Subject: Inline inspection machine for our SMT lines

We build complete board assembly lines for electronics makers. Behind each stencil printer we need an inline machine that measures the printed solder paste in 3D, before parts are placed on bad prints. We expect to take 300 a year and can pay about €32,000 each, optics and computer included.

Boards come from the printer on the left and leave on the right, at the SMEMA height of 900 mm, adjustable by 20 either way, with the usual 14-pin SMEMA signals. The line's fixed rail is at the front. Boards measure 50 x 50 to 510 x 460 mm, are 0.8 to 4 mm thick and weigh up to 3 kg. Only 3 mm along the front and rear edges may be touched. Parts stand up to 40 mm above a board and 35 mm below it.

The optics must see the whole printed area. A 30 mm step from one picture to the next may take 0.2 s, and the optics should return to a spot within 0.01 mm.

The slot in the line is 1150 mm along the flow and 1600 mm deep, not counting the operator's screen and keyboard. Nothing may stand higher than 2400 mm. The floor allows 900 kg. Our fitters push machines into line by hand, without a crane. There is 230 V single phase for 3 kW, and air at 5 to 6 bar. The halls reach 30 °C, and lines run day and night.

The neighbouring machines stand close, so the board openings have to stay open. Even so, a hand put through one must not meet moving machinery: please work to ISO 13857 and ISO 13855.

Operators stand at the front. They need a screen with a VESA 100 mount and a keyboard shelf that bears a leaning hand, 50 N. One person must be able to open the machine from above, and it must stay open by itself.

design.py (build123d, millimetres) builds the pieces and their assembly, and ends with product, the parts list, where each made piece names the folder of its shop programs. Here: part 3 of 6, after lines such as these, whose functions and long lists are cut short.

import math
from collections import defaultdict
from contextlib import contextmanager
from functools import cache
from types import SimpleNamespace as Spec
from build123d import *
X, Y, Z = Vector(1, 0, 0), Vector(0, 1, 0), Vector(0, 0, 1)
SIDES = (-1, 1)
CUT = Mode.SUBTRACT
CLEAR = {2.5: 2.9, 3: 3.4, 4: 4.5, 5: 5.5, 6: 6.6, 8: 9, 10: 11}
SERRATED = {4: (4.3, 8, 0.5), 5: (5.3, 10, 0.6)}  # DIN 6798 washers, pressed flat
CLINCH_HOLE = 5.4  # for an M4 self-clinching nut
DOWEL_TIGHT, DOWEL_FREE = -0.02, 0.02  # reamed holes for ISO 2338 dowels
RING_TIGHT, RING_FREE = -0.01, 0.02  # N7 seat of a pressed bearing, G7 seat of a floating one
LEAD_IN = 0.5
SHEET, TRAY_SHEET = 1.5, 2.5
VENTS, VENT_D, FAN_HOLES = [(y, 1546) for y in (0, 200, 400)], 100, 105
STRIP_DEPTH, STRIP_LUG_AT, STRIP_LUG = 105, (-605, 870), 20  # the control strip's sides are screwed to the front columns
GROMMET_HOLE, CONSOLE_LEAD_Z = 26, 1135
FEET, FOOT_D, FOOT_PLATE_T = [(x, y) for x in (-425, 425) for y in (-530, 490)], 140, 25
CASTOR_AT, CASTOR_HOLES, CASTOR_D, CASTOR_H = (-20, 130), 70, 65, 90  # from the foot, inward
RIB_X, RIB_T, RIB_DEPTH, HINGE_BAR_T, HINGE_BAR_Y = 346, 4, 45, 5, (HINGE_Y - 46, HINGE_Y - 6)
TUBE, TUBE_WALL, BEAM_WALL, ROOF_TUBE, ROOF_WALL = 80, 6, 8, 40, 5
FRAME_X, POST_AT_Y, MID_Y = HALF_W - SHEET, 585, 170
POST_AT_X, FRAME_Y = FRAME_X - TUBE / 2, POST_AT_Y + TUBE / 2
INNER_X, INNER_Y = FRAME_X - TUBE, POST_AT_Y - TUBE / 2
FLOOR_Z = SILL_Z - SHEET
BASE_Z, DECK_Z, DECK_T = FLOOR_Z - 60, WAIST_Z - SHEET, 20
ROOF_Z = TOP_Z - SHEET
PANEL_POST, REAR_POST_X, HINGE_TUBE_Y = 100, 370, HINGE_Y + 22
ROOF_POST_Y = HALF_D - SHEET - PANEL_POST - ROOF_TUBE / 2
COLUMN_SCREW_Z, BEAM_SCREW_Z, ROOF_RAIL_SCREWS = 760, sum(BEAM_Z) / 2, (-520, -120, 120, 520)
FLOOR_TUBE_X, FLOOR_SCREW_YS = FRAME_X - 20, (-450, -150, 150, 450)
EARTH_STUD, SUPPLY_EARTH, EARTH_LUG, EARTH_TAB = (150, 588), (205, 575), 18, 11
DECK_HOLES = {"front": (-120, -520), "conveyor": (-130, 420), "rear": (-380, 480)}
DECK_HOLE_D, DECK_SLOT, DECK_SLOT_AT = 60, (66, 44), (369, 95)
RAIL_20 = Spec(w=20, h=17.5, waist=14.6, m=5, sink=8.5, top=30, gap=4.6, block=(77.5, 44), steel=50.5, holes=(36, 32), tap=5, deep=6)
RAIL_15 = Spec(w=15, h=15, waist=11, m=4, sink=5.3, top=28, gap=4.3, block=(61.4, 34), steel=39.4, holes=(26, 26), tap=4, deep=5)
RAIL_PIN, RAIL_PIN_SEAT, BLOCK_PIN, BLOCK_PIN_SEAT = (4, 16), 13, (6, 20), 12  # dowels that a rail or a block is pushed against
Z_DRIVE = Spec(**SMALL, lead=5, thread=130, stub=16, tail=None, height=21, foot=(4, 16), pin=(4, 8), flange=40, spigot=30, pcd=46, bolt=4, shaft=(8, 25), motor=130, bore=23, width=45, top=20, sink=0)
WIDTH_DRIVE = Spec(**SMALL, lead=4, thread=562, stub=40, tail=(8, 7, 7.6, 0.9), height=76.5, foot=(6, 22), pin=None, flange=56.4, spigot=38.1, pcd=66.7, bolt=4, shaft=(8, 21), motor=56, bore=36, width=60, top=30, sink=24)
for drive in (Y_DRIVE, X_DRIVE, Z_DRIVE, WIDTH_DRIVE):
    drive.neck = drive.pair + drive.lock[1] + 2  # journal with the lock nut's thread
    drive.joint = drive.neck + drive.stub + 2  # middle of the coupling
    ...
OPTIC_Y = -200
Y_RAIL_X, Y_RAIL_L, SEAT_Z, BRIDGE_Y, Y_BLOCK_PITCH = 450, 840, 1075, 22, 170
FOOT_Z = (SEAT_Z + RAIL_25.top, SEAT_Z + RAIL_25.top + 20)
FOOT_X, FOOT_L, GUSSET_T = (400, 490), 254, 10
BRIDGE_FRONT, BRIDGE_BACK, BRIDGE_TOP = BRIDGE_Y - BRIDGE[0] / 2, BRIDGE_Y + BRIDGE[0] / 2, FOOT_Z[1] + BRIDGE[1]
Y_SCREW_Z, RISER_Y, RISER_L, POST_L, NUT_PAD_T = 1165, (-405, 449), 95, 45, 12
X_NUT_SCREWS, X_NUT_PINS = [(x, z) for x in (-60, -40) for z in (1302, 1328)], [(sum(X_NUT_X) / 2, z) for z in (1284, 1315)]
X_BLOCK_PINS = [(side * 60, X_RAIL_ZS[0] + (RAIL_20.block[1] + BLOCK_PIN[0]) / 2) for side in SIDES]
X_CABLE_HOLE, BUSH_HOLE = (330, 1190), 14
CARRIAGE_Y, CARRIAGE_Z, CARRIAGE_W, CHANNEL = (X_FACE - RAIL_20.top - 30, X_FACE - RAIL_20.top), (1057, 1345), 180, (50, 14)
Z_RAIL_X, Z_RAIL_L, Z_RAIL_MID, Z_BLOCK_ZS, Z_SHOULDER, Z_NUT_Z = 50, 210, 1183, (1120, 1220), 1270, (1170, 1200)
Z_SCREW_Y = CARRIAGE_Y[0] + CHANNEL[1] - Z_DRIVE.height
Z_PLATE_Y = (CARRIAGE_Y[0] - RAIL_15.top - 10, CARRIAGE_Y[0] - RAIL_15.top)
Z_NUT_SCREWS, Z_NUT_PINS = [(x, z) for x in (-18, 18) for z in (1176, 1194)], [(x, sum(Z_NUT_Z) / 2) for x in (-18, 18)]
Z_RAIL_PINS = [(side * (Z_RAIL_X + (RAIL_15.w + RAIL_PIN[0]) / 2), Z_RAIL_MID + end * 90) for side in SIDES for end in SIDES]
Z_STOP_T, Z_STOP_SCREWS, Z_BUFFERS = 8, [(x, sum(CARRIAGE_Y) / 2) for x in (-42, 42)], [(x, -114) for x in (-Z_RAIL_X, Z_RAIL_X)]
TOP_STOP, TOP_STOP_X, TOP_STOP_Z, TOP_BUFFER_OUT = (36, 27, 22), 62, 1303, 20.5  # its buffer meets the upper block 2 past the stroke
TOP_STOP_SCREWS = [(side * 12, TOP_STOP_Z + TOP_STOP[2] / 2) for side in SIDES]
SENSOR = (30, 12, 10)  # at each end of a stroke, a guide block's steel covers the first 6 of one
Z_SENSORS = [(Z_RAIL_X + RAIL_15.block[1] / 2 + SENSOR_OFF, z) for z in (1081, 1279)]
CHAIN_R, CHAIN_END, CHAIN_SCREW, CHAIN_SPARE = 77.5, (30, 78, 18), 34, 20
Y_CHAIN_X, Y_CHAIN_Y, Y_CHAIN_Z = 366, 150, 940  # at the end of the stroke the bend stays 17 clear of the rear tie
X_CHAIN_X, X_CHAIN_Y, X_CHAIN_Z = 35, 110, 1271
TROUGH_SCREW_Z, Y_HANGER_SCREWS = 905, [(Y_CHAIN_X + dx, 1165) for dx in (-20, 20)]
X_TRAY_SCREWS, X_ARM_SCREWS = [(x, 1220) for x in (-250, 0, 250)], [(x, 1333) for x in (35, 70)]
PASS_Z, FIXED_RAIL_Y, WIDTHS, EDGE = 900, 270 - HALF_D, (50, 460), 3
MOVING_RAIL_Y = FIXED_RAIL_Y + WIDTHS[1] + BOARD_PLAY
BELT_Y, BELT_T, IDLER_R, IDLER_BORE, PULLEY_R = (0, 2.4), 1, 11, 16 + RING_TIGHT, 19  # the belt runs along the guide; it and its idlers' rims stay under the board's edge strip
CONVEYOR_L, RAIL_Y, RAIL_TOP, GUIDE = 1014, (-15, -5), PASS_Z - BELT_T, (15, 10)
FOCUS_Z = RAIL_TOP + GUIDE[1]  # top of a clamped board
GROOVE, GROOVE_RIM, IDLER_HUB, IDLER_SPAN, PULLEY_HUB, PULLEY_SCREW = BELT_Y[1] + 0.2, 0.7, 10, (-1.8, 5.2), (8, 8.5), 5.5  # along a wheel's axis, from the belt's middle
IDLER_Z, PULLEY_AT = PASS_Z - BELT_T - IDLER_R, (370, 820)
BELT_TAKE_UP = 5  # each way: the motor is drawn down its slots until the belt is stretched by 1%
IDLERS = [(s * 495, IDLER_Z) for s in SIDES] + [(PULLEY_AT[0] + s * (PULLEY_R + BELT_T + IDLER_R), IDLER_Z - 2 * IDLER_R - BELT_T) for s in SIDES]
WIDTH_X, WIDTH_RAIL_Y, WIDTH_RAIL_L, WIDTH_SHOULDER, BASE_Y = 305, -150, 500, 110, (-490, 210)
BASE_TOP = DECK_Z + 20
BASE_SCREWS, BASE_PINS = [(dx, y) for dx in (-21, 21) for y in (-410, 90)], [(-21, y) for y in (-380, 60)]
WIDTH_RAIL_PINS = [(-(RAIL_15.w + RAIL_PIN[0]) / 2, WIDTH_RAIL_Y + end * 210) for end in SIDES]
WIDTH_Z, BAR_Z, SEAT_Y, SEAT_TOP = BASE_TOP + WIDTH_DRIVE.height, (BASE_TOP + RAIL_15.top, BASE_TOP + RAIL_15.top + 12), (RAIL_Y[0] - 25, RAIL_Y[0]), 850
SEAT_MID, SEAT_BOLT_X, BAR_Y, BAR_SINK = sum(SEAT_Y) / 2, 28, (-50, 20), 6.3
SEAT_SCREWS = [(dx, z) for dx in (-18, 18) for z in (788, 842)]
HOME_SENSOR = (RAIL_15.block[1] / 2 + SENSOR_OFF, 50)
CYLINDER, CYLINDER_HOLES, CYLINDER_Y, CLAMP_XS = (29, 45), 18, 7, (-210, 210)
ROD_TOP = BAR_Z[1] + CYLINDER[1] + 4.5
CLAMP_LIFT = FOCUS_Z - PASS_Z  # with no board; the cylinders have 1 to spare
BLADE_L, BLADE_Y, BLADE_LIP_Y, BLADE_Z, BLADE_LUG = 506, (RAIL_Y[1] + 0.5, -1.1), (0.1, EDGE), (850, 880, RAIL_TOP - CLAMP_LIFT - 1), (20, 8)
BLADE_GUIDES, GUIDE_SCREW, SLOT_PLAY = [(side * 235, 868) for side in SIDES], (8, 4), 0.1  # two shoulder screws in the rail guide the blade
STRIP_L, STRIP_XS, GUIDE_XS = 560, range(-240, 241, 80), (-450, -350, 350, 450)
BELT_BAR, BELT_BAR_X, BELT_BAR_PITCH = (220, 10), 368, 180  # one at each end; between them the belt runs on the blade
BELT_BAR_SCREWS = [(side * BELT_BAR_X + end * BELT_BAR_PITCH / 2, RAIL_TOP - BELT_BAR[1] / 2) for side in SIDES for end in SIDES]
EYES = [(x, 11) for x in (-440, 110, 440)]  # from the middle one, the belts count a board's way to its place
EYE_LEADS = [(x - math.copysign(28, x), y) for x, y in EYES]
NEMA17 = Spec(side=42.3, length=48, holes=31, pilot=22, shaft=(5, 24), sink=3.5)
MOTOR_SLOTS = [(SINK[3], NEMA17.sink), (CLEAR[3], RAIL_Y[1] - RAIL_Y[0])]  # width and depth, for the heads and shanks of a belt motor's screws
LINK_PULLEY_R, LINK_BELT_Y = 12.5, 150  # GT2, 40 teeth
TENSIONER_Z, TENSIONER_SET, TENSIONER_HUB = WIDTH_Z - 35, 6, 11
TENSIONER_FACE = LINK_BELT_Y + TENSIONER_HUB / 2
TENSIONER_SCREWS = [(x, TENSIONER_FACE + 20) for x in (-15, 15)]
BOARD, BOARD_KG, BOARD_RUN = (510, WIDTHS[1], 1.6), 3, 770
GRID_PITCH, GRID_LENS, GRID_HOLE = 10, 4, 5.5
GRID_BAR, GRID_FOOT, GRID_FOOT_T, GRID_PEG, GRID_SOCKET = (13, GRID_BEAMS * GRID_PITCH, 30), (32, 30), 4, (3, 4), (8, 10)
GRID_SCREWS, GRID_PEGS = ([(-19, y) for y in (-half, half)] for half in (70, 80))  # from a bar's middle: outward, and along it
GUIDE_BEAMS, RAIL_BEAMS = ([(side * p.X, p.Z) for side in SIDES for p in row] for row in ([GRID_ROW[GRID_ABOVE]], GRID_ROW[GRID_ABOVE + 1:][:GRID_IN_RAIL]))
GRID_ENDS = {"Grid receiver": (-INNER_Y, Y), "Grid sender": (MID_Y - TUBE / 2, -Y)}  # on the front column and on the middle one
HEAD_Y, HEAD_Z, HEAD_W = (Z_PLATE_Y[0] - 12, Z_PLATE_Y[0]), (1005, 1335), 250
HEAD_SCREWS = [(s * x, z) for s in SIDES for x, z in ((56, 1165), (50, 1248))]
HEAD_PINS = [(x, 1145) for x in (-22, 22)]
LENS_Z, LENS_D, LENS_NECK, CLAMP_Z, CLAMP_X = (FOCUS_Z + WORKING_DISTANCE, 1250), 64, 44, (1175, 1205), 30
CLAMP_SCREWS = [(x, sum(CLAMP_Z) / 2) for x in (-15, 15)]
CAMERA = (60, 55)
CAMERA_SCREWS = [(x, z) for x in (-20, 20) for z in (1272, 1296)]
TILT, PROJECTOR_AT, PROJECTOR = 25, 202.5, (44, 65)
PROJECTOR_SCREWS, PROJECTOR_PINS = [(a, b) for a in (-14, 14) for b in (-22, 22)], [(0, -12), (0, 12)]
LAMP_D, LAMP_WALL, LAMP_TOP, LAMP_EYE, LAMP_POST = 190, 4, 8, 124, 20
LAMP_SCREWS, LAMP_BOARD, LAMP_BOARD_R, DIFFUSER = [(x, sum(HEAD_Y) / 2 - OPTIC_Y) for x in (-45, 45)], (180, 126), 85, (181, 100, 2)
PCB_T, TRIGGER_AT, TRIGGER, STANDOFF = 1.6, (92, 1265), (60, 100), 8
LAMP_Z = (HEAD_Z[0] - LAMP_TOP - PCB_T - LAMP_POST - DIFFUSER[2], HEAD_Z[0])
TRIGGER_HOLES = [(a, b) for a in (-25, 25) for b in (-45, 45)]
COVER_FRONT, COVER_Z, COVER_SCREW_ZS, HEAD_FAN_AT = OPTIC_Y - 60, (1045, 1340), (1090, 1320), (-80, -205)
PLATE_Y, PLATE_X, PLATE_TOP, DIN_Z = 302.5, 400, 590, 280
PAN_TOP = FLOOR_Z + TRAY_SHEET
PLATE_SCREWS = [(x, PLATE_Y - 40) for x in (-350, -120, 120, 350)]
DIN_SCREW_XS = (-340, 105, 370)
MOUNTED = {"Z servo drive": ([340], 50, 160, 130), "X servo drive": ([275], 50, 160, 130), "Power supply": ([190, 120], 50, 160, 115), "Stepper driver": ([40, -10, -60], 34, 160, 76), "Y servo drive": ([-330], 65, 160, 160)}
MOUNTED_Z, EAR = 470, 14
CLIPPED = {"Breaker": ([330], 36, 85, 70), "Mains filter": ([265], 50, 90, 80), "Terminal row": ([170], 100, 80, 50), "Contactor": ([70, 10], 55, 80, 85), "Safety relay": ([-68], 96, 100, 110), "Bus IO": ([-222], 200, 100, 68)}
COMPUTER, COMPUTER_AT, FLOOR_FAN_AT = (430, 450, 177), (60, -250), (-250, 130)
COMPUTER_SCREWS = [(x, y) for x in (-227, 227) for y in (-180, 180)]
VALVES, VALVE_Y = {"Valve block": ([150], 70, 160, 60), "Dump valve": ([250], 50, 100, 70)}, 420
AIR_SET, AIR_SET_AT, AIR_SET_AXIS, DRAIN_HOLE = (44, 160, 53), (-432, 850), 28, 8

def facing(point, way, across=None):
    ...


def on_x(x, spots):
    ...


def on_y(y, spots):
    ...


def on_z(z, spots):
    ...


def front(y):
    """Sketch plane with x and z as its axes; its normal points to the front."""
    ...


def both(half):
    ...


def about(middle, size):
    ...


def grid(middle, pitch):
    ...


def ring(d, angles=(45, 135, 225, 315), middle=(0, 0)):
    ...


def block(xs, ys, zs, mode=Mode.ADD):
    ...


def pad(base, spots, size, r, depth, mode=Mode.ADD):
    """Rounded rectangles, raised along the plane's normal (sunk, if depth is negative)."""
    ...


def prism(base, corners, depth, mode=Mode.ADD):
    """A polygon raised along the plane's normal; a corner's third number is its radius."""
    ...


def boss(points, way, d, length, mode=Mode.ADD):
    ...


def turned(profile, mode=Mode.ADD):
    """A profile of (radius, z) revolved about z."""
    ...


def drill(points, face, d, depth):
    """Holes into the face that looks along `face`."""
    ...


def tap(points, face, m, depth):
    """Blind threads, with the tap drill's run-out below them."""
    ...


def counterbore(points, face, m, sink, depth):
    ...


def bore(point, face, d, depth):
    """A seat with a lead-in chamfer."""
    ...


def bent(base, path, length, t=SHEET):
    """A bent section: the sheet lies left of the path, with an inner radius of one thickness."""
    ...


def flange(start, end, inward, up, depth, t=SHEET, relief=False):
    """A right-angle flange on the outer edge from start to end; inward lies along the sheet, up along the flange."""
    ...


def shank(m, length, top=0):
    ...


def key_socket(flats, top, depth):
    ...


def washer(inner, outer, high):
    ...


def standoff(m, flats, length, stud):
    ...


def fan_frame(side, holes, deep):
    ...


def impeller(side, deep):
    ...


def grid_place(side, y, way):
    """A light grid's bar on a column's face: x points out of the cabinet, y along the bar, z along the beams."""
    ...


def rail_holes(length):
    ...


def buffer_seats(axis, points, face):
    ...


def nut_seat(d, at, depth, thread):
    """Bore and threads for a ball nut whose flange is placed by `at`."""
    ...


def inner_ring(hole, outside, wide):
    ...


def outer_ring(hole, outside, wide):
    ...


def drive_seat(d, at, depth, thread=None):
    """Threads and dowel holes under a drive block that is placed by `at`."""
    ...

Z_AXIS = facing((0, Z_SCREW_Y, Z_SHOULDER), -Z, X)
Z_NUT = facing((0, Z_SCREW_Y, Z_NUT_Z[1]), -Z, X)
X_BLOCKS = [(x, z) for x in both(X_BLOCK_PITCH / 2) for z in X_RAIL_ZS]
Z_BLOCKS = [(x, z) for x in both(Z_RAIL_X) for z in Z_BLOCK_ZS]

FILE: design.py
def make_carriage():
    face, t = CARRIAGE_Y[0], CARRIAGE_Y[1] - CARRIAGE_Y[0]
    with BuildPart() as plate:
        block(both(CARRIAGE_W / 2), CARRIAGE_Y, CARRIAGE_Z)
        block(both(CHANNEL[0] / 2), (face, face + CHANNEL[1]), CARRIAGE_Z, CUT)
        counterbore(on_y(face, [p for at in X_BLOCKS for p in grid(at, RAIL_20.holes)]), -Y, 5, 19, t)
        counterbore(on_y(face, X_NUT_SCREWS), -Y, 6, 18, t)
        tap(on_y(face, [(x, Z_RAIL_MID + z) for x in both(Z_RAIL_X) for z in rail_holes(Z_RAIL_L)]), -Y, 4, 13)
        tap(on_y(face, Z_SENSORS), -Y, 3, 8)
        drive_seat(Z_DRIVE, Z_AXIS, 9, 10)
        tap(on_y(CARRIAGE_Y[1], X_ARM_SCREWS), Y, 5, 12)
        tap(on_z(CARRIAGE_Z[0], Z_STOP_SCREWS), -Z, 5, 11)
        tap(on_y(face, [(x + dx, z) for x in both(TOP_STOP_X) for dx, z in TOP_STOP_SCREWS]), -Y, 4, 10)
        drill(on_y(face, Z_RAIL_PINS), -Y, RAIL_PIN[0] + DOWEL_TIGHT, RAIL_PIN_SEAT)
        drill(on_y(CARRIAGE_Y[1], X_BLOCK_PINS + X_NUT_PINS), Y, BLOCK_PIN[0] + DOWEL_TIGHT, BLOCK_PIN_SEAT)
    return plate.part


def make_z_stop():
    with BuildPart() as stop:
        pad(Plane.XY.offset(CARRIAGE_Z[0]), [(0, CARRIAGE_Y[1] - 30)], (120, 60), 3, -Z_STOP_T)
        drill(on_z(CARRIAGE_Z[0], Z_STOP_SCREWS), Z, 5.8, Z_STOP_T)
        drill(on_z(CARRIAGE_Z[0], Z_BUFFERS), Z, 4, Z_STOP_T)
    return stop.part


def make_z_top_stop():
    (wide, deep, high), face = TOP_STOP, CARRIAGE_Y[0]
    with BuildPart() as stop:
        block(both(wide / 2), (face - deep, face), (TOP_STOP_Z, TOP_STOP_Z + high))
        drill(on_y(face, TOP_STOP_SCREWS), Y, CLEAR[4], deep)
        buffer_seats("Z", [(0, face - TOP_BUFFER_OUT, TOP_STOP_Z)], -Z)
    return stop.part


def make_z_nut_bracket():
    with BuildPart() as bracket:
        block(both(22), (Z_PLATE_Y[1], Z_SCREW_Y + 17), Z_NUT_Z)
        nut_seat(Z_DRIVE, Z_NUT, Z_NUT_Z[1] - Z_NUT_Z[0], 12)
        tap(on_y(Z_PLATE_Y[1], Z_NUT_SCREWS), -Y, 4, 12)
        drill(on_y(Z_PLATE_Y[1], Z_NUT_PINS), -Y, 4 + DOWEL_FREE, 8)
    return bracket.part

def make_z_plate():
    face, t = Z_PLATE_Y[0], Z_PLATE_Y[1] - Z_PLATE_Y[0]
    with BuildPart() as plate:
        pad(front(face), [(0, 1175)], (142, 170), 4, -t)
        counterbore(on_y(face, [p for at in Z_BLOCKS for p in grid(at, RAIL_15.holes)] + Z_NUT_SCREWS), -Y, 4, 4.2, t)
        drill(on_y(face, HEAD_SCREWS), -Y, 6, t)
        drill(on_y(face, HEAD_PINS), -Y, 6 + DOWEL_TIGHT, t)
        drill(on_y(face, Z_NUT_PINS), -Y, 4 + DOWEL_TIGHT, t)
    return plate.part


def chain_screws(x, y, along):
    return [(x + s * CHAIN_SCREW * abs(along.Y), y + s * CHAIN_SCREW * abs(along.X)) for s in SIDES]


def make_chain_end():
    with BuildPart() as end:
        pad(Plane.XY, [(0, 0)], CHAIN_END[:2], 2, CHAIN_END[2])
        block(both(CHAIN_END[0]), both(29), about(CHAIN_END[2] / 2, 11), CUT)
        drill(on_z(CHAIN_END[2], chain_screws(0, 0, X)), Z, CLEAR[4], CHAIN_END[2])
    return end.part


def make_y_trough():
    top = Y_CHAIN_Z - CHAIN_END[2] / 2
    with BuildPart() as trough:
        bent(front(FRAME_Y), [(INNER_X, TROUGH_SCREW_Z - 15), (INNER_X, top), (Y_CHAIN_X - 46 + 2 * TRAY_SHEET, top)], FRAME_Y - Y_CHAIN_Y + 17, TRAY_SHEET)
        drill(on_x(INNER_X, [(y, TROUGH_SCREW_Z) for y in (MID_Y, POST_AT_Y)]), X, 6, TRAY_SHEET)
        drill(on_z(top, chain_screws(Y_CHAIN_X, Y_CHAIN_Y, Y)), Z, CLINCH_HOLE, TRAY_SHEET)
    return trough.part


def make_y_chain_hanger():
    top = Y_CHAIN_Z + 2 * CHAIN_R - CHAIN_END[2] / 2
    with BuildPart() as hanger:
        bent(Plane.YZ.offset(Y_CHAIN_X - 42), [(BRIDGE_BACK, 1177), (BRIDGE_BACK, top - TRAY_SHEET), (Y_CHAIN_Y + 17, top - TRAY_SHEET)], 84, TRAY_SHEET)
        block((FOOT_X[0] - 3, FOOT_X[1]), (BRIDGE_BACK, BRIDGE_BACK + TRAY_SHEET), (FOOT_Z[0] - 10, BRIDGE_TOP), CUT)  # clear of the bridge's foot
        drill(on_y(BRIDGE_BACK, Y_HANGER_SCREWS), -Y, 6, TRAY_SHEET)
        drill(on_z(top, chain_screws(Y_CHAIN_X, Y_CHAIN_Y, Y)), Z, CLINCH_HOLE, TRAY_SHEET)
    return hanger.part


def make_x_trough():
    under = X_CHAIN_Z - CHAIN_END[2] / 2 - TRAY_SHEET
    with BuildPart() as trough:
        bent(Plane.YZ.offset(-300), [(X_CHAIN_Y + 48, under + 25), (X_CHAIN_Y + 48, under + TRAY_SHEET), (BRIDGE_BACK, under + TRAY_SHEET), (BRIDGE_BACK, 1205)], 590, TRAY_SHEET)
        drill(on_y(BRIDGE_BACK, X_TRAY_SCREWS), -Y, 6, TRAY_SHEET)
        drill(on_z(under + TRAY_SHEET, chain_screws(X_CHAIN_X, X_CHAIN_Y, X)), Z, CLINCH_HOLE, TRAY_SHEET)
    return trough.part


def make_x_chain_arm():
    top = X_CHAIN_Z + 2 * CHAIN_R - CHAIN_END[2] / 2
    with BuildPart() as arm:
        bent(Plane.YZ.offset(X_CHAIN_X - 15), [(X_CHAIN_Y + 42, top), (CARRIAGE_Y[1], top), (CARRIAGE_Y[1], 1321)], 65, TRAY_SHEET)
        drill(on_y(CARRIAGE_Y[1], X_ARM_SCREWS), -Y, 6, TRAY_SHEET)
        drill(on_z(top, chain_screws(X_CHAIN_X, X_CHAIN_Y, X)), Z, CLINCH_HOLE, TRAY_SHEET)
    return arm.part


# ---------------------------------------------------------------- optical head
def projector_place(side):
    """On the head plate's face: y runs up the beam, z toward the front."""
    way = Z.rotate(Axis.Y, side * TILT)
    return facing(Vector(0, HEAD_Y[0], FOCUS_Z) + way * PROJECTOR_AT, -Y, way.cross(-Y))


def projector_spots(spots):
    return [(projector_place(side) * Pos(*p)).position for side in SIDES for p in spots]


def make_head_plate():
    (face, back), (low, top), half = HEAD_Y, HEAD_Z, HEAD_W / 2
    t = back - face
    with BuildPart() as plate:
        prism(front(face), [(-70, low, 3), (70, low, 3), (half, low + 55, 3), (half, top, 3), (-half, top, 3), (-half, low + 55, 3)], -t)
        pad(front(face), [(0, 1080)], (64, 90), 12, -t, CUT)
        pad(front(face), [(-92, 1250)], (36, 110), 12, -t, CUT)
        drill(on_y(face, HEAD_SCREWS), -Y, CLEAR[6], t)
        drill(on_y(face, HEAD_PINS), -Y, 6 + DOWEL_FREE, t)
        counterbore(on_y(back, CLAMP_SCREWS), Y, 5, 5.5, t)
        counterbore(on_y(back, CAMERA_SCREWS) + [p + Y * t for p in projector_spots(PROJECTOR_SCREWS)], Y, 4, 4.5, t)
        drill(projector_spots(PROJECTOR_PINS), -Y, 4 + DOWEL_TIGHT, t)
        drill(on_y(face, [(TRIGGER_AT[0] + a, TRIGGER_AT[1] + b) for a, b in TRIGGER_HOLES]), -Y, 3, t)
        tap(on_z(low, [(x, OPTIC_Y + y) for x, y in LAMP_SCREWS]), -Z, 5, 15)
        for side in SIDES:
            tap(on_x(side * half, [(face + t / 2, z) for z in COVER_SCREW_ZS]), X * side, 4, 9)
    return plate.part


def clamp_half(ys):
    block(both(CLAMP_X + 8), ys, CLAMP_Z)
    drill([(0, OPTIC_Y, CLAMP_Z[1])], Z, LENS_NECK, CLAMP_Z[1] - CLAMP_Z[0])


def make_lens_saddle():
    with BuildPart() as saddle:
        clamp_half((OPTIC_Y + 0.5, HEAD_Y[0]))
        tap(on_y(HEAD_Y[0], CLAMP_SCREWS), Y, 5, 13)
        tap(on_y(OPTIC_Y + 0.5, [(x, sum(CLAMP_Z) / 2) for x in both(CLAMP_X)]), -Y, 5, 14)
    return saddle.part


def make_lens_clamp():
    with BuildPart() as clamp:
        clamp_half((OPTIC_Y - 30, OPTIC_Y - 0.5))
        drill(on_y(OPTIC_Y - 30, [(x, sum(CLAMP_Z) / 2) for x in both(CLAMP_X)]), -Y, CLEAR[5], 29.5)
    return clamp.part


def make_lens():
    (low, top), r, neck = LENS_Z, LENS_D / 2, LENS_NECK / 2
    with BuildPart() as lens:  # M42 x 1 camera mount
        turned([(0, low + 4), (r - 5, low + 4), (r - 5, low), (r, low), (r, low + 95), (neck, low + 120), (neck, top - 30), (neck + 3, top - 30), (neck + 3, top - 15), (neck, top - 15), (neck, top), (21, top), (21, top + 5), (0, top + 5)])
    return lens.part


def make_camera():
    side, high = CAMERA
    with BuildPart() as camera:
        pad(Plane.XY.offset(LENS_Z[1]), [(0, 0)], (side, side), 3, high)
        block(both(14), (-6, 6), (LENS_Z[1] + high, LENS_Z[1] + high + 8))  # Camera Link socket
        drill([(0, 0, LENS_Z[1])], -Z, 42, 7)
        drill(on_y(side / 2, CAMERA_SCREWS), Y, 4, 8)
    return camera.part


def make_camera_bracket():
    face = OPTIC_Y + CAMERA[0] / 2
    with BuildPart() as bracket:
        pad(front(face), [(0, sum(z for _, z in CAMERA_SCREWS) / 4)], (56, 40), 3, face - HEAD_Y[0])
        drill(on_y(face, CAMERA_SCREWS), -Y, 5, HEAD_Y[0] - face)
    return bracket.part


PROJECTOR_RISE = HEAD_Y[0] - OPTIC_Y - PROJECTOR[0] / 2


def make_projector_mount():
    with BuildPart() as mount:
        pad(Plane.XY, [(0, 0)], (PROJECTOR[0] - 2, 60), 3, PROJECTOR_RISE)
        drill(on_z(PROJECTOR_RISE, PROJECTOR_SCREWS), Z, CLEAR[4], PROJECTOR_RISE)
        drill(on_z(0, PROJECTOR_PINS), -Z, 4 + DOWEL_FREE, 12)
    return mount.part


def make_projector():
    side, length = PROJECTOR
    with BuildPart() as projector:
        block(both(side / 2), both(length / 2), (0, side))
        boss([(0, -length / 2, side / 2)], -Y, 26, 35)
        drill([(0, -length / 2 - 35, side / 2)], -Y, 21, 3)
        pad(Plane.XY.offset(side), [(x, 12) for x in range(-15, 16, 6)], (3, 36), 0, -6, CUT)  # cooling fins
        drill(on_z(0, PROJECTOR_SCREWS), -Z, 4, 10)
    return projector.part


def make_lamp_shell():
    rim, high = LAMP_D / 2, LAMP_Z[1] - LAMP_Z[0]
    with BuildPart() as shell:
        turned([(LAMP_EYE / 2, high), (rim - 1, high), (rim, high - 1), (rim, 0), (rim - LAMP_WALL + LEAD_IN, 0), (rim - LAMP_WALL, LEAD_IN), (rim - LAMP_WALL, high - LAMP_TOP), (LAMP_EYE / 2, high - LAMP_TOP)])
        counterbore(on_z(high - LAMP_TOP, LAMP_SCREWS), -Z, 5, 5.2, LAMP_TOP)
        drill(on_z(high, ring(2 * LAMP_BOARD_R, (0, 90, 180, 270))), Z, 3, LAMP_TOP)
    return shell.part


def make_lamp_board():
    with BuildPart() as board:
        turned([(LAMP_BOARD[1] / 2, 0), (LAMP_BOARD[0] / 2, 0), (LAMP_BOARD[0] / 2, PCB_T), (LAMP_BOARD[1] / 2, PCB_T)])
        drill(on_z(PCB_T, ring(2 * LAMP_BOARD_R, (0, 90, 180, 270))), Z, 3.2, PCB_T)
    return board.part


def make_diffuser():
    outside, eye, t = DIFFUSER
    with BuildPart() as disc:
        turned([(eye / 2, 0), (outside / 2, 0), (outside / 2, t), (eye / 2, t)])
        drill(on_z(t, ring(2 * LAMP_BOARD_R, (0, 90, 180, 270))), Z, CLEAR[3], t)
    return disc.part


def make_lamp_standoff():
    return standoff(3, 5.5, LAMP_POST, 6)


def make_trigger_board():
    with BuildPart() as board:
        block(both(TRIGGER[0] / 2), both(TRIGGER[1] / 2), (0, PCB_T))
        drill(on_z(PCB_T, TRIGGER_HOLES), Z, 3.2, PCB_T)
    return board.part


def make_board_standoff():
    return standoff(3, 5.5, STANDOFF, 6)


def make_head_cover():
    half, (low, top) = HEAD_W / 2 + SHEET, COVER_Z
    with BuildPart() as cover:
        bent(Plane.XY.offset(low), [(-half, HEAD_Y[1]), (-half, COVER_FRONT), (half, COVER_FRONT), (half, HEAD_Y[1])], top - low - 3.5)
        flange((3.5 - half, COVER_FRONT, top), (half - 3.5, COVER_FRONT, top), -Z, Y, HEAD_Y[1] - COVER_FRONT)
        pad(Plane.XY.offset(top), [(45, HEAD_Y[1])], (140, 170), 10, -SHEET, CUT)  # the cables come in here
        drill([(*HEAD_FAN_AT, top)], Z, 54, SHEET)
        drill(on_z(top, grid(HEAD_FAN_AT, (50, 50))), Z, CLEAR[4], SHEET)
        drill(on_x(half, [(sum(HEAD_Y) / 2, z) for z in COVER_SCREW_ZS]), X, CLEAR[4], 2 * half)
    return cover.part


def make_head_fan():
    return fan_frame(60, 50, 20)


def make_head_impeller():
    return impeller(60, 20)


# ---------------------------------------------------------------- conveyor
FRONT_RAIL, REAR_RAIL = Pos(0, FIXED_RAIL_Y), Pos(0, MOVING_RAIL_Y) * Rot(0, 0, 180)


def width_axis(x):
    return facing((x, WIDTH_SHOULDER, WIDTH_Z), -Y, X)


def make_conveyor_base():
    t = BASE_TOP - DECK_Z
    with BuildPart() as base:
        block(both(30), BASE_Y, (DECK_Z, BASE_TOP))
        counterbore(on_z(BASE_TOP, BASE_SCREWS), Z, 6, 7, t)
        tap(on_z(BASE_TOP, [(0, WIDTH_RAIL_Y + y) for y in rail_holes(WIDTH_RAIL_L)] + grid((0, FIXED_RAIL_Y + SEAT_MID), RAIL_15.holes)), Z, 4, 13)
        tap(on_z(BASE_TOP, [HOME_SENSOR]), Z, 3, 8)
        drill(on_z(BASE_TOP, BASE_PINS), Z, 6 + DOWEL_FREE, t)
        drill(on_z(BASE_TOP, WIDTH_RAIL_PINS), Z, RAIL_PIN[0] + DOWEL_TIGHT, RAIL_PIN_SEAT)
        drive_seat(WIDTH_DRIVE, width_axis(0), t)
    return base.part


def make_rail_foot():
    with BuildPart() as foot:
        block(both(20), both(20), (0, RAIL_15.top))
        drill(on_z(RAIL_15.top, grid((0, 0), RAIL_15.holes)), Z, CLEAR[4], RAIL_15.top)
    return foot.part


def cylinder_screws(x):
    return [(x + s * CYLINDER_HOLES / 2, CYLINDER_Y + s * CYLINDER_HOLES / 2) for s in SIDES]


def make_rail_bar():
    top, t = BAR_Z[1], BAR_Z[1] - BAR_Z[0]
    with BuildPart() as bar:
        block(both(460), BAR_Y, BAR_Z)
        counterbore(on_z(top, [p for x in both(WIDTH_X) for p in grid((x, SEAT_MID), RAIL_15.holes)]), Z, 4, BAR_SINK, t)
        drill(on_z(top, [(x + dx, SEAT_MID) for x in both(WIDTH_X) for dx in both(SEAT_BOLT_X)]), Z, 5, t)
        drill(on_z(top, [p for x in CLAMP_XS for p in cylinder_screws(x)]), Z, CLEAR[4], t)
        drill(on_z(top, [(x + dx, y) for x, y in EYES for dx in both(12)]), Z, 3, t)
        drill(on_z(top, EYE_LEADS), Z, CLEAR[6], t)
    return bar.part


def seat_blank():
    block(both(35), SEAT_Y, (BAR_Z[1], SEAT_TOP))
    counterbore(on_z(SEAT_TOP, [(x, SEAT_MID) for x in both(SEAT_BOLT_X)]), Z, 5, 31.5, SEAT_TOP - BAR_Z[1])
    drill(on_y(SEAT_Y[0], SEAT_SCREWS), -Y, CLEAR[5], SEAT_Y[1] - SEAT_Y[0])


def make_fixed_seat():
    with BuildPart() as seat:
        seat_blank()
        bore((0, SEAT_Y[0], WIDTH_Z), -Y, 22 + RING_FREE, SEAT_Y[1] - SEAT_Y[0])
    return seat.part


WIDTH_NUT = facing((0, SEAT_Y[0], WIDTH_Z), Y, -X)


def make_moving_seat():
    with BuildPart() as seat:
        seat_blank()
        nut_seat(WIDTH_DRIVE, WIDTH_NUT, SEAT_Y[1] - SEAT_Y[0], 12)
    return seat.part


def take_up_slots(spots, wide, depth):
    with BuildSketch(front(RAIL_Y[1])) as slots:
        with Locations(*spots):
            SlotCenterToCenter(2 * BELT_TAKE_UP, wide, rotation=90)
    extrude(slots.sketch, depth, dir=-Y, mode=CUT)


def make_conveyor_rail():
    (outer, inner), end = RAIL_Y, CONVEYOR_L / 2
    half, t = [(268, 860, 10), (268, BAR_Z[1] + 1.5, 3), (410, BAR_Z[1] + 1.5, 10), (end, 840, 10), (end, RAIL_TOP)], inner - outer
    with BuildPart() as rail:
        prism(front(outer), half + [(-c[0], *c[1:]) for c in half[::-1]], -t)
        drill(on_y(outer, [(x, WIDTH_Z) for x in both(WIDTH_X)]), -Y, 20, t)
        take_up_slots([PULLEY_AT], NEMA17.pilot + 1, t)
        for wide, depth in MOTOR_SLOTS:
            take_up_slots(grid(PULLEY_AT, (NEMA17.holes,) * 2), wide, depth)
        drill(on_y(outer, IDLERS + [(x + dx, z) for x in both(WIDTH_X) for dx, z in SEAT_SCREWS]), -Y, 5, t)
        drill(on_y(outer, BELT_BAR_SCREWS), -Y, CLEAR[3], t)
        drill(on_y(outer, BLADE_GUIDES), -Y, 6, t)
        drill(on_y(outer, RAIL_BEAMS), -Y, GRID_HOLE, t)
        tap(on_z(RAIL_TOP, [(x, outer + t / 2) for x in (*STRIP_XS, *GUIDE_XS)]), Z, 4, 12)
    return rail.part


def make_edge_guide():
    end, (wide, high) = CONVEYOR_L / 2, GUIDE
    with BuildPart() as guide:  # its ends lead the board in
        prism(Plane.XY.offset(RAIL_TOP), [(-end, -wide), (end, -wide), (end, -4), (end - 30, 0), (30 - end, 0), (-end, -4)], high)
        drill(on_z(FOCUS_Z, [(x, sum(RAIL_Y) / 2) for x in (*STRIP_XS, *GUIDE_XS)]), Z, CLEAR[4], high)
        drill(on_y(-wide, GUIDE_BEAMS), -Y, GRID_HOLE, wide)  # a board's edge runs on the land under these holes
    return guide.part


def make_top_strip():
    with BuildPart() as strip:
        pad(Plane.XY.offset(FOCUS_Z), [(0, (EDGE - GUIDE[0]) / 2)], (STRIP_L, EDGE + GUIDE[0]), 2, 2)
        drill(on_z(FOCUS_Z + 2, [(x, sum(RAIL_Y) / 2) for x in STRIP_XS]), Z, CLEAR[4], 2)
    return strip.part


def make_belt_bar():
    length, high = BELT_BAR
    with BuildPart() as bar:
        block(both(length / 2), (RAIL_Y[1], BELT_Y[1]), (RAIL_TOP - high, RAIL_TOP))
        drill(on_y(BELT_Y[1], [(x, RAIL_TOP - high / 2) for x in both(BELT_BAR_PITCH / 2)]), Y, 3, BELT_Y[1] - RAIL_Y[1])
    return bar.part


def make_clamp_blade():
    (back, face), (low, head, neck), (wide, high), end = BLADE_Y, BLADE_Z, BLADE_LUG, BLADE_L / 2
    near, far = about(CLAMP_XS[1], wide)
    half = [(near, low, 11), (near, ROD_TOP), (far, ROD_TOP), (far, low, 11), (end, low, 3), (end, neck)]
    with BuildPart() as blade:  # the belt runs on its lip, and is lifted with the board
        prism(front(face), half + [(-c[0], *c[1:]) for c in half[::-1]], face - back)
        block(both(end), (face, BLADE_LIP_Y[1]), (head, neck))
        block(both(end), BLADE_LIP_Y, (neck, RAIL_TOP))
        for x in CLAMP_XS:
            block(about(x, wide), (face, CYLINDER_Y + 6), (ROD_TOP, ROD_TOP + high))
        drill(on_z(ROD_TOP, [(x, CYLINDER_Y) for x in CLAMP_XS]), -Z, 4.8, high)
        with BuildSketch(front(face)) as slots:  # their lower ends stop the lift
            for x, z in BLADE_GUIDES:
                SlotArc(Edge.make_line((x, z + 0.5), (x, z - CLAMP_LIFT + SLOT_PLAY / 2)), GUIDE_SCREW[0] + SLOT_PLAY)
        extrude(slots.sketch, face - back, dir=-Y, mode=CUT)
    return blade.part


def make_guide_screw():
    d, length = GUIDE_SCREW
    with BuildPart() as screw:
        turned([*shank(6, 9), (d / 2, 0), (d / 2, length), (6.5, length), (6.5, length + 3), (0, length + 3)])
        key_socket(4, length + 3, 3)
    return screw.part


def make_slide_washer():
    return washer(GUIDE_SCREW[0] + 0.1, 14, BLADE_Y[0] - RAIL_Y[1])


def make_cylinder_body():
    side, length = CYLINDER
    with BuildPart() as body:
        pad(Plane.XY, [(0, 0)], (side, side), 3, length)
        drill(on_z(0, grid((0, 0), (CYLINDER_HOLES,) * 2)), -Z, 4, 10)
        pad(Plane.XY.offset(length), [(0, 0)], (7.1, 8.1), 2, -32, CUT)  # the rod has flats and cannot turn
        pad(Plane.XY, [(x, 0) for x in both(side / 2)], (6, 4), 0, length, CUT)  # grooves for reed switches
        drill(on_y(-side / 2, [(0, 7), (0, length - 7)]), -Y, 5, 4.5)
    return body.part


def make_cylinder_rod():
    top = ROD_TOP - BAR_Z[1]
    with BuildPart() as rod:
        pad(Plane.XY.offset(top), [(0, 0)], (7, 8), 2, CYLINDER[1] - 32 - top)
        drill([(0, 0, top)], Z, 4, 10)
    return rod.part


def make_board_sensor():
    with BuildPart() as sensor:
        pad(Plane.XY, [(0, 0)], (32, 11), 1, 6)
        block(both(8), both(5.5), (6, 30))
        drill(on_z(30, [(x, 0) for x in both(4)]), Z, 6, 1)
        drill(on_z(6, [(x, 0) for x in both(12)]), Z, CLEAR[3], 6)
    return sensor.part


def belt_groove(r, first, last):
    """A wheel's rim, about the belt's middle: the flanges stand lower than the belt is thick."""
    return [(r + GROOVE_RIM, first), (r + GROOVE_RIM, -GROOVE / 2), (r, -GROOVE / 2), (r, GROOVE / 2), (r + GROOVE_RIM, GROOVE / 2), (r + GROOVE_RIM, last)]


def make_idler():
    (low, top), flange_top = IDLER_SPAN, GROOVE / 2 + 1
    with BuildPart() as idler:  # its hub passes under the edge guide
        turned([(7, low), *belt_groove(IDLER_R, low, flange_top), (IDLER_HUB, flange_top), (IDLER_HUB, top), (8.3, top), (IDLER_BORE / 2, top - 0.3), (IDLER_BORE / 2, top - 5), (7, top - 5)])
    return idler.part


def make_idler_inner():
    return inner_ring(5, 16, 5)


def make_idler_outer():
    return outer_ring(5, 16, 5)


def make_idler_spacer():
    return washer(5.1, 8, 1)


def make_idler_screw():  # its head stays within the board's edge strip
    with BuildPart() as screw:
        turned([*shank(5, 16), (4.5, 0), (4.5, 1.5), (0, 1.5)])
        key_socket(3, 1.5, 2.5)
    return screw.part


def make_drive_pulley():
    (hub, top), web = PULLEY_HUB, GROOVE / 2 + 1
    with BuildPart() as pulley:
        turned([(2.51, -web), *belt_groove(PULLEY_R, -web, web), (hub, web), (hub, top - 0.5), (hub - 0.5, top), (2.51, top)])
        drill([(0, hub, PULLEY_SCREW)], Y, 3, hub)
    return pulley.part


def belt_face(grow):
    """The area inside the belt, grown by a distance."""
    r, neck, inside = IDLER_R + grow, PULLEY_R + grow, IDLER_R + BELT_T - grow
    (x, z), end, low = PULLEY_AT, IDLERS[1][0] + r, IDLER_Z - r
    with BuildSketch() as face:
        with Locations((0, IDLER_Z)):
            SlotOverall(2 * end, 2 * r)
        with Locations((x, z)):
            Circle(neck)
            Rectangle(2 * neck, IDLER_Z - z, align=(Align.CENTER, Align.MIN))
        fillet([face.vertices().sort_by_distance((x + s * neck, low, 0))[0] for s in SIDES], inside)
    return face.sketch


def make_edge_belt():
    outer, inner = (front(BELT_Y[1]) * belt_face(grow) for grow in (BELT_T, 0))
    with BuildPart() as belt:
        extrude(outer, BELT_Y[1] - BELT_Y[0], dir=-Y)
        extrude(inner, BELT_Y[1] - BELT_Y[0], dir=-Y, mode=CUT)
    return belt.part


def make_belt_motor():  # NEMA 17
    with BuildPart() as motor:
        block(both(NEMA17.side / 2), both(NEMA17.side / 2), (-NEMA17.length, 0))
        chamfer(motor.edges().filter_by(Axis.Z), 4)
        boss([(0, 0, 0)], Z, NEMA17.pilot, 2)
        drill(on_z(0, grid((0, 0), (NEMA17.holes,) * 2)), Z, 3, 5)
        drill([(0, 0, 2)], Z, NEMA17.shaft[0] + 0.06, 22)
    return motor.part


def make_belt_rotor():
    d, length = NEMA17.shaft
    with BuildPart() as shaft:
        boss([(0, 0, -19.9)], Z, d, length + 19.9)
        block(both(d), (d / 2 - 0.5, d), (length - 8, length), CUT)
    return shaft.part


def make_link_pulley():
    r = LINK_PULLEY_R
    with BuildPart() as pulley:  # its teeth are drawn as a plain rim
        turned([(4, -5), (15, -5), (15, -3.5), (r, -3.5), (r, 3.5), (15, 3.5), (15, 5), (10, 5), (10, 13), (4, 13)])
        drill([(0, 10, 9)], Y, 4, 10)
    return pulley.part


def make_link_belt():
    with BuildPart() as belt:
        for r, mode in ((LINK_PULLEY_R + 1.4, Mode.ADD), (LINK_PULLEY_R, CUT)):
            with BuildSketch():
                Polygon((-WIDTH_X, 0), (0, TENSIONER_Z - WIDTH_Z), (WIDTH_X, 0), align=None)
                offset(amount=r)
            extrude(amount=3, both=True, mode=mode)
    return belt.part


def make_tensioner_wheel():
    r = LINK_PULLEY_R
    with BuildPart() as wheel:  # its teeth are drawn as a plain rim
        turned([(4.03, -5), (15, -5), (15, -3.5), (r, -3.5), (r, 3.5), (15, 3.5), (15, 5), (4.03, 5)])
    return wheel.part


def make_tensioner_hub():
    half = TENSIONER_HUB / 2
    with BuildPart() as hub:
        turned([(2.55, -half), (5, -half), (5, -5.05), (4, -5.05), (4, 5.05), (5, 5.05), (5, half), (2.55, half)])
    return hub.part


def make_tensioner_bracket():
    with BuildPart() as bracket:  # the wheel is pressed down its slot until the belt is taut
        bent(Plane.YZ.offset(-25), [(TENSIONER_FACE, TENSIONER_Z + 16), (TENSIONER_FACE, DECK_Z), (TENSIONER_FACE + 30, DECK_Z)], 50, TRAY_SHEET)
        pad(front(TENSIONER_FACE), [(0, TENSIONER_Z)], (CLEAR[5], CLEAR[5] + 2 * TENSIONER_SET), 2.5, -TRAY_SHEET, CUT)
        drill(on_z(DECK_Z, TENSIONER_SCREWS), -Z, CLEAR[5], TRAY_SHEET)
    return bracket.part


def make_test_board():
    with BuildPart() as board:
        pad(Plane.XY, [(0, 0)], BOARD[:2], 2, BOARD[2])
    return board.part


# ---------------------------------------------------------------- electrics
def floor_screws():
    return [(x, y) for x in both(FLOOR_TUBE_X) for y in FLOOR_SCREW_YS]


def computer_screws():
    return [(COMPUTER_AT[0] + x, COMPUTER_AT[1] + y) for x, y in COMPUTER_SCREWS]


def floor_nuts():
    return computer_screws() + PLATE_SCREWS + grid(FLOOR_FAN_AT, (FAN_HOLES,) * 2)


def make_floor_pan():
    half, end = FLOOR_TUBE_X + 14, INNER_Y - 1
    with BuildPart() as floor:  # it lies on the side tubes and reaches to the cross tubes, so that air comes in only through the doors' filters
        block(both(half), both(end), (FLOOR_Z, PAN_TOP))
        for side in SIDES:
            flange((-PLATE_X, side * end, PAN_TOP), (PLATE_X, side * end, PAN_TOP), Y * -side, -Z, 25, TRAY_SHEET, relief=True)
        drill(on_z(PAN_TOP, floor_screws()), Z, 6.5, TRAY_SHEET)
        drill(on_z(PAN_TOP, floor_nuts()), Z, CLINCH_HOLE, TRAY_SHEET)
        drill([(*FLOOR_FAN_AT, PAN_TOP)], Z, 114, TRAY_SHEET)
    return floor.part


def ear_screws(units, middle):
    return [(x, middle + s * (high + EAR) / 2) for xs, _, high, _ in units.values() for x in xs for s in SIDES]


def plate_nuts():
    return ear_screws(MOUNTED, MOUNTED_Z) + [(x, DIN_Z) for x in DIN_SCREW_XS]


def make_electrical_plate():
    back, t = PLATE_Y - TRAY_SHEET, TRAY_SHEET
    with BuildPart() as plate:
        bent(Plane.XY.offset(PAN_TOP + 2 * t + 1), [(PLATE_X, PLATE_Y - 30), (PLATE_X, PLATE_Y), (-PLATE_X, PLATE_Y), (-PLATE_X, PLATE_Y - 30)], PLATE_TOP - PAN_TOP - 2 * t - 1, t)
        flange((2 * t + 1 - PLATE_X, PLATE_Y, PAN_TOP), (PLATE_X - 2 * t - 1, PLATE_Y, PAN_TOP), Z, -Y, 60, t)
        drill(on_z(PAN_TOP + t, PLATE_SCREWS), Z, 5, t)
        drill(on_y(back, plate_nuts()), -Y, CLINCH_HOLE, t)
    return plate.part


def make_din_rail():  # EN 60715 top hat 35 x 7.5
    half = [(13.5, 0), (13.5, 6.5), (17.5, 6.5), (17.5, 7.5), (12.5, 7.5), (12.5, 1)]
    with BuildPart() as rail:
        prism(Plane.YZ.offset(15 - PLATE_X), half + [(-u, v) for u, v in half[::-1]], 2 * PLATE_X - 30)
        drill(on_z(1, [(-x, 0) for x in DIN_SCREW_XS]), Z, CLEAR[4], 1)
    return rail.part


def terminals(wide, high, deep):
    """Rows of plug sockets along the top and bottom of a unit's face."""
    count = max(int(wide // 12), 1)
    pad(Plane.XY.offset(deep), [((k - (count - 1) / 2) * 11, s * (high / 2 - 12)) for k in range(count) for s in SIDES], (7, 10), 0, -5, CUT)


def mounted_unit(name):
    _, wide, high, deep = (MOUNTED | VALVES)[name]
    with BuildPart() as unit:
        block(both(wide / 2), both(high / 2), (0, deep))
        block(both(wide / 2), both(high / 2 + EAR), (0, 3))
        drill(on_z(3, [(0, y) for y in both((high + EAR) / 2)]), Z, CLEAR[4], 3)
        terminals(wide, high, deep)
        pad(Plane.XY.offset(deep), [(0, y) for y in range(-36, 37, 12)], (wide - 12, 4), 0, -2, CUT)
    return unit.part

def clipped_unit(name):
    _, wide, high, deep = CLIPPED[name]
    with BuildPart() as unit:
        block(both(wide / 2), both(high / 2), (4, deep - 12))
        block(both(wide / 2), both(22), (4, deep))
        block(both(wide / 2), both(17), (4, 7.5), CUT)
        block(both(wide / 2), both(17.5), (6.5, 7.5), CUT)
        terminals(wide, high + 6, deep - 12)
    return unit.part


def make_y_servo_drive():
    return mounted_unit("Y servo drive")


def make_x_servo_drive():
    return mounted_unit("X servo drive")


def make_z_servo_drive():
    return mounted_unit("Z servo drive")


def make_power_supply():
    return mounted_unit("Power supply")


def make_stepper_driver():
    return mounted_unit("Stepper driver")


def make_valve_block():
    return mounted_unit("Valve block")


def make_dump_valve():
    return mounted_unit("Dump valve")


def make_air_regulator():
    wide, high, deep = AIR_SET
    with BuildPart() as unit:
        block(both(wide / 2), both(high / 2 + EAR), (0, 3))
        drill(on_z(3, [(0, y) for y in both((high + EAR) / 2)]), Z, CLEAR[4], 3)
        pad(Plane.XY, [(0, 20)], (wide, 60), 3, deep)
        for start, way, d, length in ((50, Y, 30, 28), (-10, -Y, 38, 58), (-68, -Y, 9, 8)):  # knob, filter bowl and drain
            boss([(0, start, AIR_SET_AXIS)], way, d, length)
        boss([(0, 32, deep)], Z, 30, 14)  # gauge
        boss([(0, 2, deep)], Z, 16, 18)  # push-in inlet for an 8 hose
        drill([(0, 2, deep + 18)], Z, 8, 16)
    return unit.part


def make_breaker():
    return clipped_unit("Breaker")


def make_mains_filter():
    return clipped_unit("Mains filter")


def make_terminal_row():
    return clipped_unit("Terminal row")


def make_contactor():
    return clipped_unit("Contactor")


def make_safety_relay():
    return clipped_unit("Safety relay")


def make_bus_io():
    return clipped_unit("Bus IO")


def make_computer():
    wide, deep, high = COMPUTER
    with BuildPart() as case:
        block(both(wide / 2), both(deep / 2), (0, high))
        block(both(wide / 2 + 24), both(deep / 2 - 25), (0, 3))
        drill(on_z(3, COMPUTER_SCREWS), Z, 5, 3)
        pad(front(-deep / 2), [(-100, z) for z in range(30, 151, 15)], (180, 7), 0, -3, CUT)
        pad(front(-deep / 2), [(110, z) for z in (70, 120)], (150, 42), 0, -2, CUT)
    return case.part


def make_deck_grommet():
    r = DECK_HOLE_D / 2
    with BuildPart() as grommet:
        turned([(r - 3, 3), (r + 5, 3), (r + 5, 0), (r, 0), (r, -DECK_T), (r - 3, -DECK_T)])
    return grommet.part


def make_slot_grommet():
    wide, deep = DECK_SLOT
    with BuildPart() as grommet:
        pad(Plane.XY, [(0, 0)], DECK_SLOT, 8, -DECK_T)
        pad(Plane.XY, [(0, 0)], (wide, deep + 12), 5, 3)
        pad(Plane.XY.offset(3), [(0, 0)], (wide - 4, deep - 4), 6, -DECK_T - 3, CUT)
    return grommet.part


def make_cable_bush():
    r = BUSH_HOLE / 2
    with BuildPart() as bush:
        turned([(r - 1.5, 1.5), (r + 2, 1.5), (r + 2, 0), (r, 0), (r, -TUBE_WALL - 1), (r - 1.5, -TUBE_WALL - 1)])
    return bush.part


def make_panel_grommet():
    r = GROMMET_HOLE / 2
    with BuildPart() as grommet:
        turned([(r - 3, 3), (r + 4, 3), (r + 4, 0), (r, 0), (r, -SHEET), (r + 2, -SHEET), (r, -5), (r - 3, -5)])
    return grommet.part


# ---------------------------------------------------------------- where each copy goes, in the order of assembly
places, bodies, joins, steps = defaultdict(list), defaultdict(list, frame=[]), [], [[]]
joints, couples, stops, loops, drives, bends = [], [], [], [], [], []
HERE = Location()


def copies(piece, body, spots=HERE):
    names = []
    for spot in spots if isinstance(spots, list) else [spots]:
        places[piece].append(spot)
        names.append(f"{piece}-{len(places[piece])}")
        bodies[body].append(names[-1])
    return names


def placed(piece, shape):
    return [spot * shape for spot in places[piece]]


def step(names, *moves, **how):
    """The moves lead from the place outward."""
    way = {"path": list(moves)} if len(moves) > 1 else {"from": moves[0].normalized(), "travel": moves[0].length} if moves else {}
    steps[-1].append({"put": names, **way, **how})
    return names


def put(piece, body, spots, *moves, **how):
    return step(copies(piece, body, spots), *moves, **how)


@contextmanager
def aside(name, *moves):
    """What is put meanwhile is built on a bench, and then goes in as one."""
    steps.append([])
    yield
    built = steps.pop()
    steps[-1].append({"group": name, "steps": built})
    step(["@" + name], *moves)


def turn(at, way):
    return (at * Pos(way)).position - at.position


def screws(m, length, body, points, way, at=HERE, head="Cap", moves=(), **how):
    return put(f"{head} screw M{m}x{length}", body, [at * facing(p, way) for p in points], *(moves or [turn(at, way) * (length + 2)]), **how)


def buttons(m, length, body, points, way, at=HERE, **how):
    return screws(m, length, body, points, way, at, "Button", **how)


def from_front(x, rise):
    """The way in to a place beside the cabinet's wall: from the front, outward, and down."""
    return Z * rise, X * -math.copysign(120, x), -Y * 1300


def bonded(m, length, points, way, at=HERE, head="Button", moves=()):
    """A painted panel's screws: the serrated washer under the first cuts through the paint, and earths the panel."""
    put(f"Serrated washer M{m}", "frame", at * facing(points[0], way), *(moves or [turn(at, way) * 10]))
    screws(m, length, "frame", [points[0] + way * SERRATED[m][2], *points[1:]], way, at, head, moves)


def panel_screws(points, way):
    bonded(4, 8, points, way, head="White")


def join(these, those, how):
    joins.extend([a, b, how] for a in these for b in those)
    return these


def clinch(points, way, sheet, at=HERE, body="frame"):
    join(put("Clinch nut", body, [at * facing(p, way) for p in points], turn(at, way) * 10), sheet, "press")


def fit_fan(name, body, at, holes, deep, length, head="Button"):
    """Behind a sheet, on screws and nuts; z points out through the sheet."""
    spots = grid((0, 0), (holes, holes))
    step(copies(name + " fan", body, at) + copies(name + " impeller", body, at), turn(at, Z) * -10)
    screws(4, length, body, on_z(SHEET, spots), Z, at, head)
    put("Nut M4", body, [at * Pos(p) for p in on_z(-deep - 3.2, spots)], turn(at, Z) * -10)


def earth_stud(at, *moves):
    for piece, z in (("Serrated washer M5", 0), ("Earth lug", 0.6), ("Button screw M5x10", 1.4)):
        put(piece, "frame", at * Pos(0, 0, z), turn(at, Z) * 40, *moves)


def earth_tab(body, at, sheet):
    join(put("Earth tab", body, at, turn(at, Z) * 5), sheet, "weld")  # a spot weld


def joint(name, kind, on, at, axis, span=None, **more):
    joints.append({"name": name, "type": kind, "on": on, "moves": name, "at": at, "axis": axis, **({"range": list(span)} if span else {}), **more})


def stop(name, at, one, other):
    stops.append({"joint": name, "at": at, "between": [one[0], other[0]]})


def dowels(d, length, body, points, way, holder, at=HERE, moves=()):
    """Pressed into their holder; the points are their inner ends."""
    return join(put(f"Dowel {d}x{length}", body, [at * facing(p, way) for p in points], *(moves or [turn(at, way) * (length + 10)])), holder, "press")


def riser_places(side):
    return [Pos(side * Y_RAIL_X, RISER_Y[1], SEAT_Z), Pos(side * Y_RAIL_X, RISER_Y[0], SEAT_Z) * Rot(0, 0, 180)]


def weld_frame():
    """MIG fillet and flare welds, then paint."""
    spin = {1: HERE, -1: Rot(0, 0, 180)}
    legs = {(s, e): put("Leg", "frame", Pos(s * POST_AT_X, e * POST_AT_Y) * spin[s], Z * 50) for s in SIDES for e in SIDES}
    upper_z, low, across, along = DECK_Z - DECK_T - TUBE / 2, {}, [], []
    for e in SIDES:
        low[e] = join(put("Floor cross tube", "frame", Pos(0, e * POST_AT_Y, BASE_Z + 30) * spin[e], Y * e * 100), legs[-1, e] + legs[1, e], "weld")
        across += join(put("Cross tube", "frame", Pos(0, e * POST_AT_Y, upper_z), Y * e * 100), legs[-1, e] + legs[1, e], "weld")
    for s in SIDES:
        join(put("Floor side tube", "frame", Pos(s * FLOOR_TUBE_X, 0, BASE_Z + 30) * spin[s], X * s * 60), legs[s, -1] + legs[s, 1], "weld")
        along += join(put("Deck side tube", "frame", Pos(s * POST_AT_X, 0, upper_z) * spin[s], X * s * 100), legs[s, -1] + legs[s, 1], "weld")
    across += join(put("Cross tube", "frame", Pos(0, MID_Y, upper_z), Z * 100), along, "weld")
    for (x, y), (s, e) in zip(FEET, legs):
        flip = {(1, -1): HERE, (-1, 1): spin[-1], (-1, -1): Pos(0, 0, -FOOT_PLATE_T) * Rot(0, 180, 0), (1, 1): Pos(0, 0, -FOOT_PLATE_T) * Rot(180, 0, 0)}[s, e]
        join(put("Foot plate", "frame", Pos(x, y, BASE_Z) * flip, -Z * 50), legs[s, e] + low[e], "weld")
    deck, beams, rails = join(put("Deck", "frame", Pos(0, 0, DECK_Z), Z * 50), across + along, "weld"), {}, []
    for s in SIDES:
        columns = join(put("Column", "frame", [Pos(s * POST_AT_X, y) * spin[s] for y in (-POST_AT_Y, MID_Y, POST_AT_Y)], Z * 50), deck, "weld")
        beams[s] = join(put("Left beam" if s < 0 else "Right beam", "frame", Pos(s * POST_AT_X, 0, BEAM_SCREW_Z), Z * 50), columns, "weld")
        join(put("Strip lug", "frame", Pos(0, *STRIP_LUG_AT) * spin[s], X * -s * 30), columns[:1], "weld")
    tie = join(put("Cross tube", "frame", Pos(0, POST_AT_Y, BEAM_SCREW_Z), Y * 100), beams[-1] + beams[1], "weld")
    rear_posts = join(put("Roof post", "frame", [Pos(x, ROOF_POST_Y) for x in both(REAR_POST_X)], Z * 50), tie, "weld")
    for s in SIDES:
        post = join(put("Roof post", "frame", Pos(s * (FRAME_X - ROOF_TUBE / 2), -ROOF_POST_Y), Z * 50), beams[s], "weld")
        rails += join(put("Roof rail", "frame", Pos(s * (FRAME_X - ROOF_TUBE / 2), 0, ROOF_Z - ROOF_TUBE / 2) * spin[s], Z * 50), post, "weld")
    hinge_tube = join(put("Roof cross tube", "frame", Pos(0, HINGE_TUBE_Y, ROOF_Z - ROOF_TUBE / 2), Z * 60), rails, "weld")
    join(put("Roof cross tube", "frame", Pos(0, ROOF_POST_Y, ROOF_Z - ROOF_TUBE / 2), Z * 60), rails + rear_posts, "weld")
    join(put("Spring lug", "frame", [Pos(RIB_X, 0), Pos(-RIB_X - RIB_T, 0)], -Y * 60), hinge_tube, "weld")
    under = BASE_Z - FOOT_PLATE_T
    for (x, y), (s, e) in zip(FEET, legs):
        at = Pos(x + s * CASTOR_AT[0], y - e * CASTOR_AT[1], under) * spin[-e]
        step(copies("Castor fork", "frame", at) + copies("Castor wheel", "frame", at), -Z * 20)
        screws(8, 20, "frame", on_z(-5, grid((0, 0), (CASTOR_HOLES,) * 2)), -Z, at)
        with aside(f"foot {x} {y}", -Z * 60):
            put("Levelling foot", "frame", Pos(x, y))
            put("Nut M24", "frame", Pos(x, y, under - 21.5), Z * 80)
    join(put("Deck grommet", "frame", [Pos(x, y, DECK_Z) for x, y in DECK_HOLES.values()], Z * 30) + put("Slot grommet", "frame", Pos(*DECK_SLOT_AT, DECK_Z), Z * 30), deck, "press")
    return deck, beams


def fit_electrics():
    with aside("floor pan", Z * 30, X * 1100):
        clinch(on_z(FLOOR_Z, floor_nuts()), -Z, put("Floor pan", "frame", HERE))
    bonded(5, 10, on_z(PAN_TOP, floor_screws()), Z)
    at = facing((*FLOOR_FAN_AT, PAN_TOP), -Z)  # draws air in through the doors, past the computer and the drives
    step(copies("Cabinet fan", "frame", at) + copies("Cabinet impeller", "frame", at), Z * 10)
    buttons(4, 30, "frame", on_z(PAN_TOP + 25, grid(FLOOR_FAN_AT, (FAN_HOLES,) * 2)), Z)
    for e in SIDES:
        earth_stud(Pos(e * EARTH_STUD[0], e * EARTH_STUD[1], FLOOR_Z), Y * e * 100)
    earth_stud(Pos(*SUPPLY_EARTH, FLOOR_Z), Y * 100)
    earth_stud(facing((EARTH_STUD[0], HINGE_TUBE_Y, ROOF_Z - ROOF_TUBE), -Z), Y * 60, Z * 100)
    with aside("electrical plate", Z * 5, Y * 500):
        clinch(on_y(PLATE_Y - TRAY_SHEET, plate_nuts()), -Y, put("Electrical plate", "frame", HERE))
        rail = put("DIN rail", "frame", facing((0, PLATE_Y, DIN_Z), Y, -X), Y * 20)
        buttons(4, 6, "frame", on_y(PLATE_Y + 1, [(x, DIN_Z) for x in DIN_SCREW_XS]), Y)
        for x, name in sorted((x, name) for name, (xs, *_) in CLIPPED.items() for x in xs):
            join(put(name, "frame", facing((x, PLATE_Y, DIN_Z), Y, -X), Y * 20), rail, "snap")
        for name, (xs, *_) in MOUNTED.items():
            put(name, "frame", [facing((x, PLATE_Y, MOUNTED_Z), Y, -X) for x in xs], Y * 20)
        buttons(4, 8, "frame", on_y(PLATE_Y + 3, ear_screws(MOUNTED, MOUNTED_Z)), Y)
    buttons(4, 8, "frame", on_z(PAN_TOP + TRAY_SHEET, PLATE_SCREWS), Z)
    put("Computer", "frame", Pos(*COMPUTER_AT, PAN_TOP), Z * 10, -Y * 700)
    buttons(4, 8, "frame", on_z(PAN_TOP + 3, computer_screws()), Z)
    for name, ((x,), *_) in VALVES.items():
        put(name, "frame", Pos(x, VALVE_Y, DECK_Z), Z * 20)
    buttons(4, 10, "frame", on_z(DECK_Z + 3, ear_screws(VALVES, VALVE_Y)), Z)


def fit_light_grids():
    for side in SIDES:
        for name, (y, way) in GRID_ENDS.items():
            at = grid_place(side, y, way)
            moves = [way * 60, X * side * 150]
            put(name, "frame", at, *moves)
            buttons(4, 10, "frame", on_z(GRID_FOOT_T, GRID_SCREWS), Z, at, moves=moves)


def fit_rail(name, size, length, body, at, moves=()):
    put(name, body, at, turn(at, Z) * 30)
    screws(size.m, {6: 25, 5: 20, 4: 20}[size.m], body, on_z(size.h - size.sink, [(x, 0) for x in rail_holes(length)]), Z, at, moves=moves)


def fit_sensors(body, spots):
    put("Limit sensor", body, spots, turn(spots[0], Z) * 15)
    put("Cap screw M3x12", body, [at * Pos(0, 0, SENSOR[2] - 3.5) for at in spots], turn(spots[0], Z) * 15)
